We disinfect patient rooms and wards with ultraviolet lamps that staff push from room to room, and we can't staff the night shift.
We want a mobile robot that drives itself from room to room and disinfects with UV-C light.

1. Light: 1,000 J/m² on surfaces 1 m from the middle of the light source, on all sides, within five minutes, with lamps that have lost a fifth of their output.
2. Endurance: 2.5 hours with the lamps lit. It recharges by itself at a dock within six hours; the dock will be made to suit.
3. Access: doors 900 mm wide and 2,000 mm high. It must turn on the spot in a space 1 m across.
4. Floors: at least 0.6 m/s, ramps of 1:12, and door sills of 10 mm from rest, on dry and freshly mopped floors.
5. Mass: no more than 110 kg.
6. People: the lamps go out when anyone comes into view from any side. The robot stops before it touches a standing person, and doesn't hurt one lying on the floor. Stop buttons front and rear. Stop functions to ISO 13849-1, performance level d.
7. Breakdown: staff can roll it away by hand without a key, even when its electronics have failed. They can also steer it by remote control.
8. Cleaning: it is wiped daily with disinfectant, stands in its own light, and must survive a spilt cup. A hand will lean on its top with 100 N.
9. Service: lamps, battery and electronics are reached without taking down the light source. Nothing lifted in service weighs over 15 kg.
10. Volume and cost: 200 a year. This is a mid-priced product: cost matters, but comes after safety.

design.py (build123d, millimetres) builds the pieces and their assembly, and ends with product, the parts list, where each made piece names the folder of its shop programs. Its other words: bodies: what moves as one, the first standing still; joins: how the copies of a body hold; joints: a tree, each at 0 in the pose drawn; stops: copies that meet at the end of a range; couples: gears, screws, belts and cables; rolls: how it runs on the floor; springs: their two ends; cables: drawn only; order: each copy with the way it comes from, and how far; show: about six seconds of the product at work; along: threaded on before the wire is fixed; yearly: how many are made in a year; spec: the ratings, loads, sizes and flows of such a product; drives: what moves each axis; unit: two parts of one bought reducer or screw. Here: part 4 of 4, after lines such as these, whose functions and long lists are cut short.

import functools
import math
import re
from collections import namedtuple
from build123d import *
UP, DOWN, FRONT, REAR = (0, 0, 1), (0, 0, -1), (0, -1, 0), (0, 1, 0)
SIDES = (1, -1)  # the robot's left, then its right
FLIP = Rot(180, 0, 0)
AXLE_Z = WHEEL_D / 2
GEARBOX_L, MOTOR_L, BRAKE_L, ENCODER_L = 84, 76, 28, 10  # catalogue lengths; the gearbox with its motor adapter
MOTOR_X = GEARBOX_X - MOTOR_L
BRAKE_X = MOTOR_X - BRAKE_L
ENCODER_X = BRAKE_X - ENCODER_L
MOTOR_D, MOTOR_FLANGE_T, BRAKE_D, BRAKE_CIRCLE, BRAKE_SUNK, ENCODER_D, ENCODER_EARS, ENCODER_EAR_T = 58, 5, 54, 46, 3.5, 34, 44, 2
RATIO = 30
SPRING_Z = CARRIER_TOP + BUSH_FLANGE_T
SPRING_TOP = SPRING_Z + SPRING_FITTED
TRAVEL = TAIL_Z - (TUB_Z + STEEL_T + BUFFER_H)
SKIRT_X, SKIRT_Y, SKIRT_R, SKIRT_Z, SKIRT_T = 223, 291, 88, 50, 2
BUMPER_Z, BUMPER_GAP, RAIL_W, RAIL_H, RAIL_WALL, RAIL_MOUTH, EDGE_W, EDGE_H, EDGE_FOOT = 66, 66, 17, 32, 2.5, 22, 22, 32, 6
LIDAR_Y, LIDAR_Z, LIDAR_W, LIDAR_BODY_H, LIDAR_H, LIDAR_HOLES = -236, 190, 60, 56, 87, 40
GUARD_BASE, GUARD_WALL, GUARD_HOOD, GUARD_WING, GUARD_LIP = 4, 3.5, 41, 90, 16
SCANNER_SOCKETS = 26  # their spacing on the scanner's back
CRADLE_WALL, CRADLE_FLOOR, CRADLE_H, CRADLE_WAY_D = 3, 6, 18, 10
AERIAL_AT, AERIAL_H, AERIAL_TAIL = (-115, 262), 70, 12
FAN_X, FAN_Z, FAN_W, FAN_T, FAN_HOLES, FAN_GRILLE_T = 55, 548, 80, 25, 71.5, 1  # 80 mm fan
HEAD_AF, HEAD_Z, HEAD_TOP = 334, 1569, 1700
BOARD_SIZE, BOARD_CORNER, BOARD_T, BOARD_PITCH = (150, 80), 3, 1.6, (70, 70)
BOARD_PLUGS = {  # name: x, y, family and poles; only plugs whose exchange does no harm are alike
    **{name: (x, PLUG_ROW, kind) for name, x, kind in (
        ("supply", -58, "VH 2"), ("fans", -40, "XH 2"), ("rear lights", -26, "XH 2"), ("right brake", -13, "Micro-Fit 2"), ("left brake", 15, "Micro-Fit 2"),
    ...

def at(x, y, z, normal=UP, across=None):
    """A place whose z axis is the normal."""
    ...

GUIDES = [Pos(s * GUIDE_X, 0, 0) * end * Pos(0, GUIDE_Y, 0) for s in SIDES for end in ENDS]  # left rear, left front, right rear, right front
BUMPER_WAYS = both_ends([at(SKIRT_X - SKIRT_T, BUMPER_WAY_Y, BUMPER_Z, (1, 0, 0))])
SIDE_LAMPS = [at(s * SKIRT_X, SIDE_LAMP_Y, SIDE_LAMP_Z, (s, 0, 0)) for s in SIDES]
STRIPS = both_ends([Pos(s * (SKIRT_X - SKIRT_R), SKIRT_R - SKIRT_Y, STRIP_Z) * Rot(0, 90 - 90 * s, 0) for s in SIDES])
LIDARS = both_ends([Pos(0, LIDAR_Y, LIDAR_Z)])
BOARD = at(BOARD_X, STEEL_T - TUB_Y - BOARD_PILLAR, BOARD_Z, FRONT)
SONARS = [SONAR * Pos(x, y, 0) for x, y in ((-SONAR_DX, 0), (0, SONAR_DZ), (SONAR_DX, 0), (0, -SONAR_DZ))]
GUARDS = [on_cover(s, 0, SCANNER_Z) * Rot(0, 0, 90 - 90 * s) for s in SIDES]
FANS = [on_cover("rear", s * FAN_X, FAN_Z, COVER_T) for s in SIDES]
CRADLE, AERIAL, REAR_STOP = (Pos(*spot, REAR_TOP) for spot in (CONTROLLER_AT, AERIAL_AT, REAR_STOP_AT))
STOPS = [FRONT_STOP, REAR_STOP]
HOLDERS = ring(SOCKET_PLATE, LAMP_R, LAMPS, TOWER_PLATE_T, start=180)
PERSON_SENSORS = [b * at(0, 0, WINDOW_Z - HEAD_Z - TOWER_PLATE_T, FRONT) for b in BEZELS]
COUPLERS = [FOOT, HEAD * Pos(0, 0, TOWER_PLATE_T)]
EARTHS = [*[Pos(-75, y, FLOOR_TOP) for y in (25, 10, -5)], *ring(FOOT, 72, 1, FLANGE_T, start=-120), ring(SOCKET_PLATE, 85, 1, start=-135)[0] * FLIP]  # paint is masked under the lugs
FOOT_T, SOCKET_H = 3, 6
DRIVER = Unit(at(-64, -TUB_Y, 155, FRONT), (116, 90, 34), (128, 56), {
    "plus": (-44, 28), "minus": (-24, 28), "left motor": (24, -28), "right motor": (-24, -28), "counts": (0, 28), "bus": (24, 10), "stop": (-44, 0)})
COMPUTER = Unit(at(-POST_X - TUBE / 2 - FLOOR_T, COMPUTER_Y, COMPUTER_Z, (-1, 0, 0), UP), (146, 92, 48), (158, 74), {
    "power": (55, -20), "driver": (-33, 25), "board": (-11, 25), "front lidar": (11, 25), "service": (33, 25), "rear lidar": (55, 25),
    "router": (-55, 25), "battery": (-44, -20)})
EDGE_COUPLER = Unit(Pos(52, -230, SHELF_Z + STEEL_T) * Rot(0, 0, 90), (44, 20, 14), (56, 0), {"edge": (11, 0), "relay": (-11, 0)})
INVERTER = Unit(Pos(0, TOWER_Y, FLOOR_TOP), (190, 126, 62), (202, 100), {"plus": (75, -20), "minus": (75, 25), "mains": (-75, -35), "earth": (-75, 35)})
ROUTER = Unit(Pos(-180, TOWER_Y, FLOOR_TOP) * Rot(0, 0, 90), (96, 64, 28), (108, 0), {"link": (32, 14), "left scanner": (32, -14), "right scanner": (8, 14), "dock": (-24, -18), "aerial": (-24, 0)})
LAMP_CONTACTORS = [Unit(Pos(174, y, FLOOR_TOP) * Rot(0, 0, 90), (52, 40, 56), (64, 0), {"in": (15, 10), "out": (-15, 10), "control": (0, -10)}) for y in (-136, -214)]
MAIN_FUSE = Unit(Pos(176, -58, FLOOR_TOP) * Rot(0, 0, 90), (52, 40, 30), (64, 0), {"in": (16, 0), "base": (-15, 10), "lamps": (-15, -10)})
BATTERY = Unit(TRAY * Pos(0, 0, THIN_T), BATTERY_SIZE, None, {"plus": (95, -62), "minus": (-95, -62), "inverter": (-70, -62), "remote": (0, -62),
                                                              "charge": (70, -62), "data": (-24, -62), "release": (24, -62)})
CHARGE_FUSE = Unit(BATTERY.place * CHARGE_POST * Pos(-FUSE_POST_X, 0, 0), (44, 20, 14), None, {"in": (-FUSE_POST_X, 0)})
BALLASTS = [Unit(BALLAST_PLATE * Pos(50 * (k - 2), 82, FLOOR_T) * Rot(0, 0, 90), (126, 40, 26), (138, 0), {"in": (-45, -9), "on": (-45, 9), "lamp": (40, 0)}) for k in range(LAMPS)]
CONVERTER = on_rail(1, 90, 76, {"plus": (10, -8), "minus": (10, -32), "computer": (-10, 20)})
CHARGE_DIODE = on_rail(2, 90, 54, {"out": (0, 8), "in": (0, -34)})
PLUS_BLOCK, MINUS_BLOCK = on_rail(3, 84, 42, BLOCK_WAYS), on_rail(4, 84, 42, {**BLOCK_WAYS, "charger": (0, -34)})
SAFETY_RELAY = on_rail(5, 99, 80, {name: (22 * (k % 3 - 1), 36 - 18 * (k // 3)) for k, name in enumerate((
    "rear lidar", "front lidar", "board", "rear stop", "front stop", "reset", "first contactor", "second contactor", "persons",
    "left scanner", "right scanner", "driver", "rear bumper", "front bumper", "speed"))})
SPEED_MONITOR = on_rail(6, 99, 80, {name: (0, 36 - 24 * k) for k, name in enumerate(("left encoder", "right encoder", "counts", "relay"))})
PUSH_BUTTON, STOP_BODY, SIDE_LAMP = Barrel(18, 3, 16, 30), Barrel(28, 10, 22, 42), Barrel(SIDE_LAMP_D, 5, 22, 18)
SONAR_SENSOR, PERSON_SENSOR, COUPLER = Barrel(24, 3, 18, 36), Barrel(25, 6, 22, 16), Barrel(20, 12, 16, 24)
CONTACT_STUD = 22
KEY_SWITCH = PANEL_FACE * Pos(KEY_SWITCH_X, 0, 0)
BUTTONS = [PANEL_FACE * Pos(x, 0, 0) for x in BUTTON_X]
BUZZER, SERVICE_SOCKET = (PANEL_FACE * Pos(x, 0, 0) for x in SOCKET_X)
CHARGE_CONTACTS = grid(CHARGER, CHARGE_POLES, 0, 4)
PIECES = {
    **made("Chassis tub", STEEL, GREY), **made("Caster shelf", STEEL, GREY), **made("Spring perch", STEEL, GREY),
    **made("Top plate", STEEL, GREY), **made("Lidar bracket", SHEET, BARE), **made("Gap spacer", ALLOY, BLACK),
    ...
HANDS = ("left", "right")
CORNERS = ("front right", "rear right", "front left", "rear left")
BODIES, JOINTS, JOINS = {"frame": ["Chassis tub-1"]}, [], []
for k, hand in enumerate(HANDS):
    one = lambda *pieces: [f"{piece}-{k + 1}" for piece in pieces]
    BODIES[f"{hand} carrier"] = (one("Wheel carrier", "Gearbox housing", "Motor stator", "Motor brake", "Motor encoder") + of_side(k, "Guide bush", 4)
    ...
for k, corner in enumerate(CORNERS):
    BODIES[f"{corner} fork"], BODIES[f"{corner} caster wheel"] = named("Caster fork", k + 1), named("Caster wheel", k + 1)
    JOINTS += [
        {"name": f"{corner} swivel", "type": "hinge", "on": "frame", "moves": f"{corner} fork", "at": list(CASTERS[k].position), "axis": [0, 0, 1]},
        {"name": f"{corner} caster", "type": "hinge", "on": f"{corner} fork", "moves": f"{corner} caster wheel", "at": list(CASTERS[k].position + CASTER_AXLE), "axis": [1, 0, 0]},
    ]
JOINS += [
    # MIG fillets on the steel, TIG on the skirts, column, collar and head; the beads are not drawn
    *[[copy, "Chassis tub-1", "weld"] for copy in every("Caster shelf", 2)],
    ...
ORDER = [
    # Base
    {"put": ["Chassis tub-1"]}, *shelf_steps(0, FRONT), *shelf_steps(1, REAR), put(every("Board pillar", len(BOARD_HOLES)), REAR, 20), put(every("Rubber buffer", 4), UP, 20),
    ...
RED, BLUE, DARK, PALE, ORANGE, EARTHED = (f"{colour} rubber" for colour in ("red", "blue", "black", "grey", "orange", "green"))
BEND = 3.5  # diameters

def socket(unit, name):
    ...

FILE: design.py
def plug(name, aside=0):
    return BOARD * Pos(*BOARD_PLUGS[name][:2], BOARD_T) * Pos(aside, 0, 0)


def tail(place, part, aside=0):
    return place * Pos(aside, 0, -part.length) * FLIP


def motor_socket(side, reach, d):
    return at(SIDES[side] * reach, -d / 2 - SOCKET_H, AXLE_Z, FRONT)


def strip_end(n, aside):
    return STRIPS[n] * at(aside - 17, SKIRT_T + 6 - SKIRT_R, 0, REAR)


def lug(n):
    return EARTHS[n] * at(16, 0, 3, (1, 0, 0))


def fan_end(n, aside):
    return FANS[n] * at(aside, -FAN_W / 2, -12, FRONT)


def lidar_socket(end, side):
    return LIDARS[end] * at(SIDES[side] * 13, LIDAR_W / 2 + SOCKET_H, 16, REAR)


def scanner_socket(side, end):
    return GUARDS[side] * Pos(end * SCANNER_SOCKETS / 2, 0, GUARD_BASE - SOCKET_H) * FLIP


def coupler_top(n):
    return COUPLERS[n] * Pos(0, 0, COUPLER.head_h)


def contact_stud(n):
    return CHARGE_CONTACTS[n] * Pos(0, 0, -CONTACT_STUD) * FLIP


def edge_end(n):
    return BUMPER_WAYS[n] * Pos(0, 0, SKIRT_T + RAIL_W - RAIL_WALL - EDGE_FOOT) * FLIP


def lead(d, finish, start, end, way, carrier=None):
    """A cable from socket to socket. Its way begins and ends with the straight lengths out of the sockets, and each word
    between them takes it to a new coordinate. If it starts on a wheel carrier, it hangs free as far as its second bend, and gives with the carrier."""
    first, *moves = way.split()
    corners = [start.position, (start * Pos(0, 0, float(first))).position]
    for move in moves:
        reached = dict(zip("xyz", corners[-1])) | {axis: float(to) for axis, to in re.findall(r"([xyz])(-?[\d.]+)", move)}
        corners.append(Vector(*reached.values()) if move[0] in "xyz" else (end * Pos(0, 0, float(move))).position)
    corners.append(end.position)
    points = [(corners[0], corners[1] - corners[0])]
    for before, corner, after in zip(corners, corners[1:], corners[2:]):
        into, out = (corner - before).normalized(), (after - corner).normalized()
        half = math.radians(into.get_angle(out)) / 2
        tangent, bulge = BEND * d * math.tan(half), BEND * d * (1 / math.cos(half) - 1)
        points += [(corner - into * tangent, into), (corner + (out - into).normalized() * bulge, into + out), (corner + out * tangent, out)]
    points.append((corners[-1], corners[-1] - corners[-2]))
    through = [["frame", [round(v, 2) for v in point], [round(v, 4) for v in heading.normalized()]] for point, heading in points]
    if carrier:
        through[:5] = [[carrier, *through[0][1:]], through[4]]
    return {"d": d, "finish": finish, "through": through}


CABLES = [
    # Battery, fuses and lamp supply
    lead(7, RED, socket(BATTERY, "plus"), socket(MAIN_FUSE, "in"), "36 x176y9z519 199"),
    lead(5, RED, socket(MAIN_FUSE, "lamps"), socket(INVERTER, "plus"), "31 22"),
    lead(5, BLUE, socket(BATTERY, "inverter"), socket(INVERTER, "minus"), "35 y-3 x75 185"),
    lead(3, EARTHED, socket(INVERTER, "earth"), lug(0), "17 x-39y-81 y25 20"),
    lead(3, EARTHED, lug(1), lug(3), "17 x-45y9z387 x-99 y-45 z543 y-117 z573 14"),
    lead(3, EARTHED, lug(2), lug(4), "20 y-45 x-108 z543 y-117 z579 35"),
    lead(5, ORANGE, socket(INVERTER, "mains"), socket(LAMP_CONTACTORS[0], "in"), "23 y-189 x164 29"),
    lead(5, ORANGE, socket(LAMP_CONTACTORS[0], "out"), socket(LAMP_CONTACTORS[1], "in"), "19 19"),
    lead(5, ORANGE, socket(LAMP_CONTACTORS[1], "out"), socket(BALLASTS[4], "in"), "37 37"),
    lead(4, ORANGE, socket(BALLASTS[4], "on"), socket(BALLASTS[3], "in"), "23.5 23"),
    lead(4, ORANGE, socket(BALLASTS[3], "on"), socket(BALLASTS[2], "in"), "23.5 23"),
    lead(4, ORANGE, socket(BALLASTS[2], "on"), socket(BALLASTS[1], "in"), "23.5 23"),
    lead(4, ORANGE, socket(BALLASTS[1], "on"), socket(BALLASTS[0], "in"), "23.5 23"),
    lead(3.5, PALE, socket(BALLASTS[0], "lamp"), HOLDERS[2] * FLIP, "23.5 z549 x-147 y-121 x-100 z579 x-73.5 36"),
    lead(3.5, PALE, socket(BALLASTS[1], "lamp"), HOLDERS[1] * FLIP, "18 z487 y-111.5 x-104 z562 x-119z577 7"),
    lead(3.5, PALE, socket(BALLASTS[2], "lamp"), HOLDERS[0] * FLIP, "20 x51y-261z465 y-207 z531 x104 y-113 z573 y-21 x0 44"),
    lead(3.5, PALE, socket(BALLASTS[3], "lamp"), HOLDERS[3] * FLIP, "23.5 z483 y-213 z537 x100 y-121 z579 x73.5 36"),
    lead(3.5, PALE, socket(BALLASTS[4], "lamp"), HOLDERS[4] * FLIP, "23.5 z543 x147 y-117 x108 z573 15"),
    # Supply of the base, and charging
    lead(5, RED, socket(MAIN_FUSE, "base"), socket(PLUS_BLOCK, "battery"), "33 x22 y2 z230 y107 x154 y131z206 y224 z165 33.5"),
    lead(5, BLUE, socket(BATTERY, "minus"), socket(MINUS_BLOCK, "battery"), "24 y21 x-11 z208 y123 x-161 y234 x-116 z165 43.5"),
    lead(5, RED, socket(PLUS_BLOCK, "drive"), socket(DRIVER, "plus"), "51 x-120 z207 x-168 y-199.5 x-144z183 24.5"),
    lead(5, BLUE, socket(MINUS_BLOCK, "drive"), socket(DRIVER, "minus"), "27 y238.5z186 x-99 x-126z213 x-165 y-205.5 x-135z183 30.5"),
    lead(3, RED, socket(PLUS_BLOCK, "converter"), socket(CONVERTER, "plus"), "45 12"),
    lead(3, BLUE, socket(MINUS_BLOCK, "converter"), socket(CONVERTER, "minus"), "42 12"),
    lead(3, RED, socket(PLUS_BLOCK, "control"), plug("supply", -2), "21 y229.5z163 x171 z208 y-160.5 z232 x27 14"),
    lead(3, BLUE, socket(MINUS_BLOCK, "control"), plug("supply", 2), "27 y232.5z160 x177 z205 y-160.5 z169 x78 x66z180 14"),
    lead(4, DARK, socket(CONVERTER, "computer"), socket(COMPUTER, "power"), "18 x160 z209 y-3.5 x22 z341 x-215 y-170 24.5"),
    lead(4, RED, contact_stud(0), socket(CHARGE_DIODE, "in"), "33 x0 x12z142 x56.5 17.5"),
    lead(4, RED, socket(CHARGE_DIODE, "out"), socket(CHARGE_FUSE, "in"), "24 z203 x161.5 y124.5 x-3.5 y22.5 z533 y72 17"),
    lead(4, BLUE, contact_stud(1), socket(MINUS_BLOCK, "charger"), "46 z177 y255 x-22.5 64.5"),
    lead(3, DARK, tail(KEY_SWITCH, PUSH_BUTTON), socket(BATTERY, "remote"), "54 x-164 z220 y8 x-23 z292 y44 z514 y72 12"),
    lead(3, DARK, socket(BATTERY, "release"), tail(STOPS[1], STOP_BODY, -7), "15 y96 x148 56"),
    lead(3, DARK, tail(STOPS[1], STOP_BODY, 7), tail(STOPS[0], STOP_BODY, -7), "68 20"),
    lead(3, DARK, tail(STOPS[0], STOP_BODY, 7), tail(BUTTONS[2], PUSH_BUTTON, 4), "40 x162y60 z288 y11 x12 y-19 z213 x156 y-169 x90 y-232 z157 27"),
    lead(3, DARK, tail(BUTTONS[2], PUSH_BUTTON, -4), plug("release"), "21 y-223z142 x119 76.5"),
    # Drives
    lead(6, ORANGE, motor_socket(0, MOTOR_X + MOTOR_L / 2, MOTOR_D), socket(DRIVER, "left motor"), "62 z195 x160 y-199 x-40 24", "left carrier"),

    lead(4, PALE, motor_socket(0, ENCODER_X + ENCODER_L / 2, ENCODER_D), socket(SPEED_MONITOR, "left encoder"), "62 z195 y125 x-166 y245 16.5", "left carrier"),
    lead(3.5, DARK, motor_socket(0, BRAKE_X + BRAKE_L / 2, BRAKE_D), plug("left brake"), "62 z201 x156 y-164 x135z180 17.5", "left carrier"),
    lead(6, ORANGE, motor_socket(1, MOTOR_X + MOTOR_L / 2, MOTOR_D), socket(DRIVER, "right motor"), "62 z198 x-157 y-199 z127 24", "right carrier"),
    lead(4, PALE, motor_socket(1, ENCODER_X + ENCODER_L / 2, ENCODER_D), socket(SPEED_MONITOR, "right encoder"), "62 z201 y125 x-161 y248 x-123.5 19.5", "right carrier"),
    lead(3.5, DARK, motor_socket(1, BRAKE_X + BRAKE_L / 2, BRAKE_D), plug("right brake"), "62 z207 x156 y-170 x129z180 23.5", "right carrier"),
    lead(4, PALE, socket(SPEED_MONITOR, "counts"), socket(DRIVER, "counts"), "18 x-168.5 z201 y-191.5 x-81.5 16.5"),
    lead(4, PALE, socket(DRIVER, "bus"), socket(COMPUTER, "driver"), "18 z207 x-160 y-1 x-22 z336 x-217 z407 26.5"),
    # Stop circuit
    lead(4, DARK, tail(STOPS[0], STOP_BODY), socket(SAFETY_RELAY, "front stop"), "95 x165y-9 x3 z185 y110 x-157z214 y146 x-78.5 y248 19.5"),
    lead(4, DARK, tail(STOPS[1], STOP_BODY), socket(SAFETY_RELAY, "rear stop"), "72 y56 x2 y23 z219 y125 x-166 y251 z177 22.5"),
    lead(3, DARK, tail(BUTTONS[1], PUSH_BUTTON), socket(SAFETY_RELAY, "reset"), "39 z205 x-173 y236 x-158y251 x-100.5 22.5"),
    lead(3, DARK, edge_end(0), socket(EDGE_COUPLER, "edge"), "21 z138 y-216 14"),
    lead(3, DARK, socket(EDGE_COUPLER, "relay"), socket(SAFETY_RELAY, "front bumper"), "9 y-256z148 x-182 y-142 z202 y245 z123 16.5"),
    lead(3, DARK, edge_end(1), socket(SAFETY_RELAY, "rear bumper"), "24 z141 y208 x-189.5z123 y250 21.5"),
    lead(4, PALE, lidar_socket(0, 1), socket(SAFETY_RELAY, "front lidar"), "51 x-37z230 x-172 y-131z212 y244 x-97 15.5"),
    lead(4, PALE, lidar_socket(1, 0), socket(SAFETY_RELAY, "rear lidar"), "18 x-37 x-56.5z224 y245 16.5"),
    lead(3.5, DARK, scanner_socket(0, 1), socket(SAFETY_RELAY, "left scanner"), "36 y-11z292 x155 y19 x5 z193 y121 x-175 y229 z141 y259 30.5"),
    lead(3.5, DARK, scanner_socket(1, 1), socket(SAFETY_RELAY, "right scanner"), "36 y-11z292 x-41 x-20y10 x7 z214 x163 y250 z172 x-78.5 21.5"),
    lead(3, DARK, socket(SPEED_MONITOR, "relay"), socket(SAFETY_RELAY, "speed"), "12 12"),
    lead(4, DARK, socket(SAFETY_RELAY, "driver"), socket(DRIVER, "stop"), "18 x-175.5 z198 y-191.5 z155 16.5"),
    lead(4, DARK, socket(SAFETY_RELAY, "board"), plug("safety"), "21 x-76.5z219 y141.5 x166.5 y-164.5 x124 18"),
    lead(3, DARK, socket(SAFETY_RELAY, "first contactor"), socket(LAMP_CONTACTORS[0], "control"), "30 x-179.5 z207 y27.5 z231 y-20.5 x-11.5 z360 y-74.5 x184 14"),
    lead(3, DARK, socket(SAFETY_RELAY, "second contactor"), socket(LAMP_CONTACTORS[1], "control"), "15 x-90.5y255.5 x-144.5z213 x-180.5 y54.5 y36.5z231 x11.5 y12.5 z294 x149.5 y-214 z360 14"),
    lead(4, PALE, socket(SAFETY_RELAY, "persons"), tail(COUPLERS[0], COUPLER), "24 x-172.5 z219 y15.5 x-10.5 z525 y-80.5 x0y-92.5 15"),
    lead(4, PALE, coupler_top(0), tail(COUPLERS[1], COUPLER), "40 x45z680 x-45z780 x45z880 x-45z980 x0z1080 z1200 x45z1300 60"),
    lead(4, PALE, coupler_top(1), tail(PERSON_SENSORS[0], PERSON_SENSOR, -5), "27 y-171 47"),
    lead(3.5, PALE, tail(PERSON_SENSORS[0], PERSON_SENSOR, 5), tail(PERSON_SENSORS[1], PERSON_SENSOR, -5), "72 10"),
    lead(3.5, PALE, tail(PERSON_SENSORS[1], PERSON_SENSOR, 5), tail(PERSON_SENSORS[2], PERSON_SENSOR, -5), "12 14"),
    lead(3.5, PALE, tail(PERSON_SENSORS[2], PERSON_SENSOR, 5), tail(PERSON_SENSORS[3], PERSON_SENSOR, -5), "10 72"),
    lead(3.5, PALE, tail(PERSON_SENSORS[3], PERSON_SENSOR, 5), tail(PERSON_SENSORS[4], PERSON_SENSOR, -5), "72 10"),
    lead(3.5, PALE, tail(PERSON_SENSORS[4], PERSON_SENSOR, 5), tail(PERSON_SENSORS[5], PERSON_SENSOR, -5), "12 14"),
    # Sensors and data
    lead(4, PALE, lidar_socket(0, 0), socket(COMPUTER, "front lidar"), "54 x-155 y-8 x-23 z338 x-209 y-95 z451 18.5"),
    lead(4, PALE, lidar_socket(1, 1), socket(COMPUTER, "rear lidar"), "51 x37z230 x169 y131z212 y-10 x22 z347 y-52 x-107 z495 x-212 21.5"),
    lead(4, PALE, plug("computer"), socket(COMPUTER, "board"), "33 z210 x162y-161.5 y-14.5 x18 z342 x-99 y-125 x-216 25.5"),
    lead(3, PALE, socket(BATTERY, "data"), socket(COMPUTER, "battery"), "18 y18 x-141 y-99 z396 x-204 13.5"),
    lead(4, PALE, tail(SERVICE_SOCKET, PUSH_BUTTON), socket(COMPUTER, "service"), "21 x76 z205 x163 y-91 x-17 y5 z337 x-215 z442 y-125 24.5"),
    lead(4, PALE, socket(COMPUTER, "router"), socket(ROUTER, "link"), "24 y-85 z352 13"),
    lead(4, DARK, scanner_socket(0, -1), socket(ROUTER, "left scanner"), "30 y17z298 x-7 y-16 z337 x-100 y-85 19"),
    lead(4, DARK, scanner_socket(1, -1), socket(ROUTER, "right scanner"), "30 y14z295 z346 28"),
    lead(3, DARK, AERIAL * Pos(0, 0, -AERIAL_TAIL) * FLIP, socket(ROUTER, "aerial"), "99 y223 z330 x-139 y-141 12"),
    lead(3, DARK, CRADLE * Pos(0, 0, CRADLE_FLOOR) * FLIP, socket(ROUTER, "dock"), "243 y-99 x-162 z330 12"),
    lead(3.5, PALE, plug("sonar"), tail(SONARS[0], SONAR_SENSOR, -4), "18 x168z143 z203 y-86.5 x-6 y-23.5 z353 y-215.5 x-60 38"),
    lead(3.5, PALE, tail(SONARS[0], SONAR_SENSOR, 4), tail(SONARS[1], SONAR_SENSOR, -4), "22.5 z532 22.5"),
    lead(3.5, PALE, tail(SONARS[1], SONAR_SENSOR, 4), tail(SONARS[2], SONAR_SENSOR, -4), "22.5 x52 23"),
    lead(3.5, PALE, tail(SONARS[2], SONAR_SENSOR, 4), tail(SONARS[3], SONAR_SENSOR, -4), "23 x-4y-231 22.5"),
    # Panel, lights and fans
    lead(3, DARK, tail(BUTTONS[0], PUSH_BUTTON), plug("start"), "96 99"),
    lead(3, DARK, tail(BUZZER, PUSH_BUTTON), plug("buzzer"), "21 x37 z116 y-160 13.5"),
    lead(3, DARK, strip_end(1, 5), plug("front lights"), "60 z148 x75 y-160 13.5"),
    lead(3, DARK, strip_end(1, -5), strip_end(0, -5), "28 z183 x113 28"),
    lead(3, DARK, strip_end(2, 5), plug("rear lights"), "15 x-141z190 x-165 x-177y256 y244z202 y-167 z229 x61 z193 8.5"),
    lead(3, DARK, strip_end(2, -5), strip_end(3, -5), "28 z183 x113 28"),
    lead(3, DARK, tail(SIDE_LAMPS[0], SIDE_LAMP, -5), plug("side lamps"), "15 z158 x205y-126 y-144z140 y-213 x99 66.5"),
    lead(3, DARK, tail(SIDE_LAMPS[0], SIDE_LAMP, 5), tail(SIDE_LAMPS[1], SIDE_LAMP), "15 z158 x217 y-206 z131 x-206 z158 y-122 x-191y-106 14"),
    lead(3, DARK, plug("fans"), fan_end(0, 10), "15 z219 x62y-146.5 x161 y3.5 x-13 z342 x-142 z375 y198.5 z495 y279 12.5"),
    lead(3, DARK, fan_end(0, -10), fan_end(1, 10), "16 16"),
]

product = {
    "name": "UV-C disinfection mobile robot",
    "yearly": 200,
    "pieces": PIECES,
    "bodies": BODIES,
    "joins": JOINS,
    "joints": JOINTS,
    "stops": [{"joint": f"{hand} suspension", "at": end, "between": [f"Wheel carrier-{k + 1}", f"Rubber buffer-{2 * k + n}"]} for k, hand in enumerate(HANDS) for end, n in ((-TRAVEL, 1), (TRAVEL, 5))],
    "springs": [{"copy": f"Suspension spring-{n + 1}", "from": ["frame", [*g.position][:2] + [SPRING_TOP]], "to": [f"{HANDS[n // 2]} carrier", [*g.position][:2] + [SPRING_Z]]}
                for n, g in enumerate(GUIDES)],
    "couples": [{"follows": f"{hand} rotor", "drive": f"{hand} wheel", "ratio": RATIO, "between": [f"Gearbox input-{k + 1}", f"Gearbox output-{k + 1}"], "unit": True} for k, hand in enumerate(HANDS)],
    # 0.48 N m x 30 x 0.9 gives 13 N m. The tyres grip up to about the rated torque, 305 N in all, and a sill of 13 mm takes 270 N from rest.
    # The driver allows twice the rated current for a moment, and ramps every start at 0.3 m/s2 and every ordinary stop at 1 m/s2 (3.4 N m a wheel)
    "drives": [{"joint": f"{hand} wheel", "by": [f"Motor stator-{k + 1}", f"Motor rotor-{k + 1}"], "rated": 12, "peak": 24, "speed": 570, "brake": True} for k, hand in enumerate(HANDS)],
    "rolls": {"along": list(FRONT), "wheels": [[f"{hand} wheel", f"Tyre-{k + 1}"] for k, hand in enumerate(HANDS)] + [[f"{corner} caster", f"Caster wheel-{k + 1}"] for k, corner in enumerate(CORNERS)]},
    # Rails
    #   Battery, 25.6 V, 60 Ah: the key switch wakes it through its remote input, and it precharges driver and inverter before it switches on; no contact closes on a capacitor.
    #   10 mm2 to the main fuse, which feeds two branches of 30 A in 6 mm2. The dock charges it at its own port, in 4 mm2, 15 A, through the charging diode
    #   and the 20 A charge fuse on the battery's post: the contacts are dead away from the dock, and with the key off all rails but "release" are dead on the dock too.
    #   Lamps, 25.6 V, 11 A: main fuse, inverter; from there 230 V, 1.1 A through both lamp contactors in series to the five ballasts.
    #   Earth: from the inverter to the module's floor, and from there to the column and to the collar, each wire on lugs and screws of its own.
    #   Drives, 25.6 V, 2 x 7.5 A, peak 2 x 15 A: the plus block's 30 A way. The driver keeps its supply, bus and counts through every stop.
    #   Control, 25.6 V, 2 A: the plus block's 3 A way, in 1 mm2, to the interface board, and on to the safety relay and the speed monitor; the board makes its own 5 V.
    #   Safe, 25.6 V, 0.6 A: an output of the safety relay, for both brakes, through a diode on the board.
    #   Release, 25.6 V, 0.6 A: the battery's unswitched output, which keeps a reserve when the rest has shut down, through the third contacts of both stop buttons,
    #   the release button and a second diode. The brakes are lifted only while a finger holds that button, and either stop button closes them even then.
    #   It needs no key, board fuse or controller; while it is held, the safety relay keeps torque and lamps off.
    #   Computer, 12 V, 4.5 A: from the converter, on the 7.5 A way; its ports feed both lidars and the router, and the router's feed both side scanners and charge the hand controller.
    # Stops, all made by the safety relay in two channels, none by the computer or the board
    #   Fields: the speed monitor reads both safety encoders, and by their speed and direction alone the relay chooses the lidars' field set.
    #   Forward the field is 734 wide, 50 beside each scanner guard, which leaves 83 to each jamb of a 900 door. It reaches past the bumper by 900 up to 0.75 m/s,
    #   by 500 up to 0.45 m/s and by 200 up to 0.15 m/s. Backward (200 past the bumper) and turning on the spot (a circle of 820) are allowed up to 0.15 m/s.
    #   Only the field toward which the wheels move counts, so the robot can always back away. The field stays on in docking: the dock is under 200 high and holds the wall 250 off the bumper.
    #   Low things: more than 0.15 m/s is allowed only while both side scanners' upright fields are clear, from 40 above the floor and as far ahead as the lidar's.
    #   Ramp: a field or a stop button starts the driver's ramp, and 0.8 s later the relay takes the torque off and closes the brakes: 0.36 m from 0.75 m/s, with the lidars' response.
    #   Hard stop: if an edge is hit, or the monitor finds a wheel over its limit or 0.1 m/s behind its ramp, the driver brakes at 1.8 m/s2, and the relay closes the brakes
    #   at once and takes the torque off as they bite. They too give 1.8 m/s2: 13 mm from 0.15 m/s, within the edge's 22, and about 0.8 m in all if the driver's ramp fails at full speed down a slope of 1:12.
    #   Lamps: it opens both contactors at once, and lets them close only after both mirror contacts have shown them open.
    #   Stop buttons and edges stop drives and lamps until the reset button is pressed. A field stops the drives, which go on by themselves 2 s later, at a speed whose field is clear.
    #   The six person sensors' contacts lie in two pulse-tested loops, closed at the last sensor: a person, a pulled plug, a cut or shorted core
    #   and a dead sensor all put the lamps out, and they stay out until a new cycle is started.
    # Loads and inputs, each with the socket that its cable leaves
    #   Motors (phases and Hall lines): driver, "left motor" and "right motor". Encoders: speed monitor, "left encoder" and "right encoder".
    #   Driver: CAN from the computer, the monitor's "counts" and the relay's "driver". Speed monitor: the relay's "speed".
    #   Brakes: board, "left brake" and "right brake". Lamp contactors, coil and mirror contact: relay, "first contactor" and "second contactor". Lamps: each ballast's "lamp".
    #   Stop buttons, bumpers, the lidars' and side scanners' fields, reset button and person sensors: safety relay, sockets of those names. State of charge: CAN from the battery to the computer.
    #   Ultrasonic sensors: board, "sonar", one RS-485 chain. Fans, light strips, side lamps, buzzer, start and brake release buttons: board, plugs of those names.
    #   Board and safety relay: RS-485 from the computer, which may ask for lamps and brakes but can't force them.
    # Every lead ends in keyed plugs, and each hole on its way lets one of them pass; the person sensors' lead parts at a coupler under and over the column.
    # The leads of a skirt or of the front cover have the slack for it to stand 150 mm out, that in the column for the head to be lifted 60, and those of a side scanner for it to be drawn out of its guard.
    # Leads that run side by side are bundled, and tied to the frame near each socket; ties and plugs are not drawn
    "cables": CABLES,
    "order": ORDER,
    "show": [
        {"light": True, "seconds": 0.5},
        {"move": {"roll": 700}, "seconds": 2},
        {"move": {"left suspension": TRAVEL, "right suspension": TRAVEL}, "seconds": 0.4},
        {"move": {"left suspension": 0, "right suspension": 0}, "seconds": 0.4},
        {"move": {f"{corner} swivel": 180 for corner in CORNERS}, "seconds": 0.8},
        {"move": {"roll": 0}, "seconds": 2},
    ],
    "spec": {"grams": 95000, "size": [None, None, HEAD_TOP], "volts": 25.6, "watts": 400, "run_hours": 2.5},
}
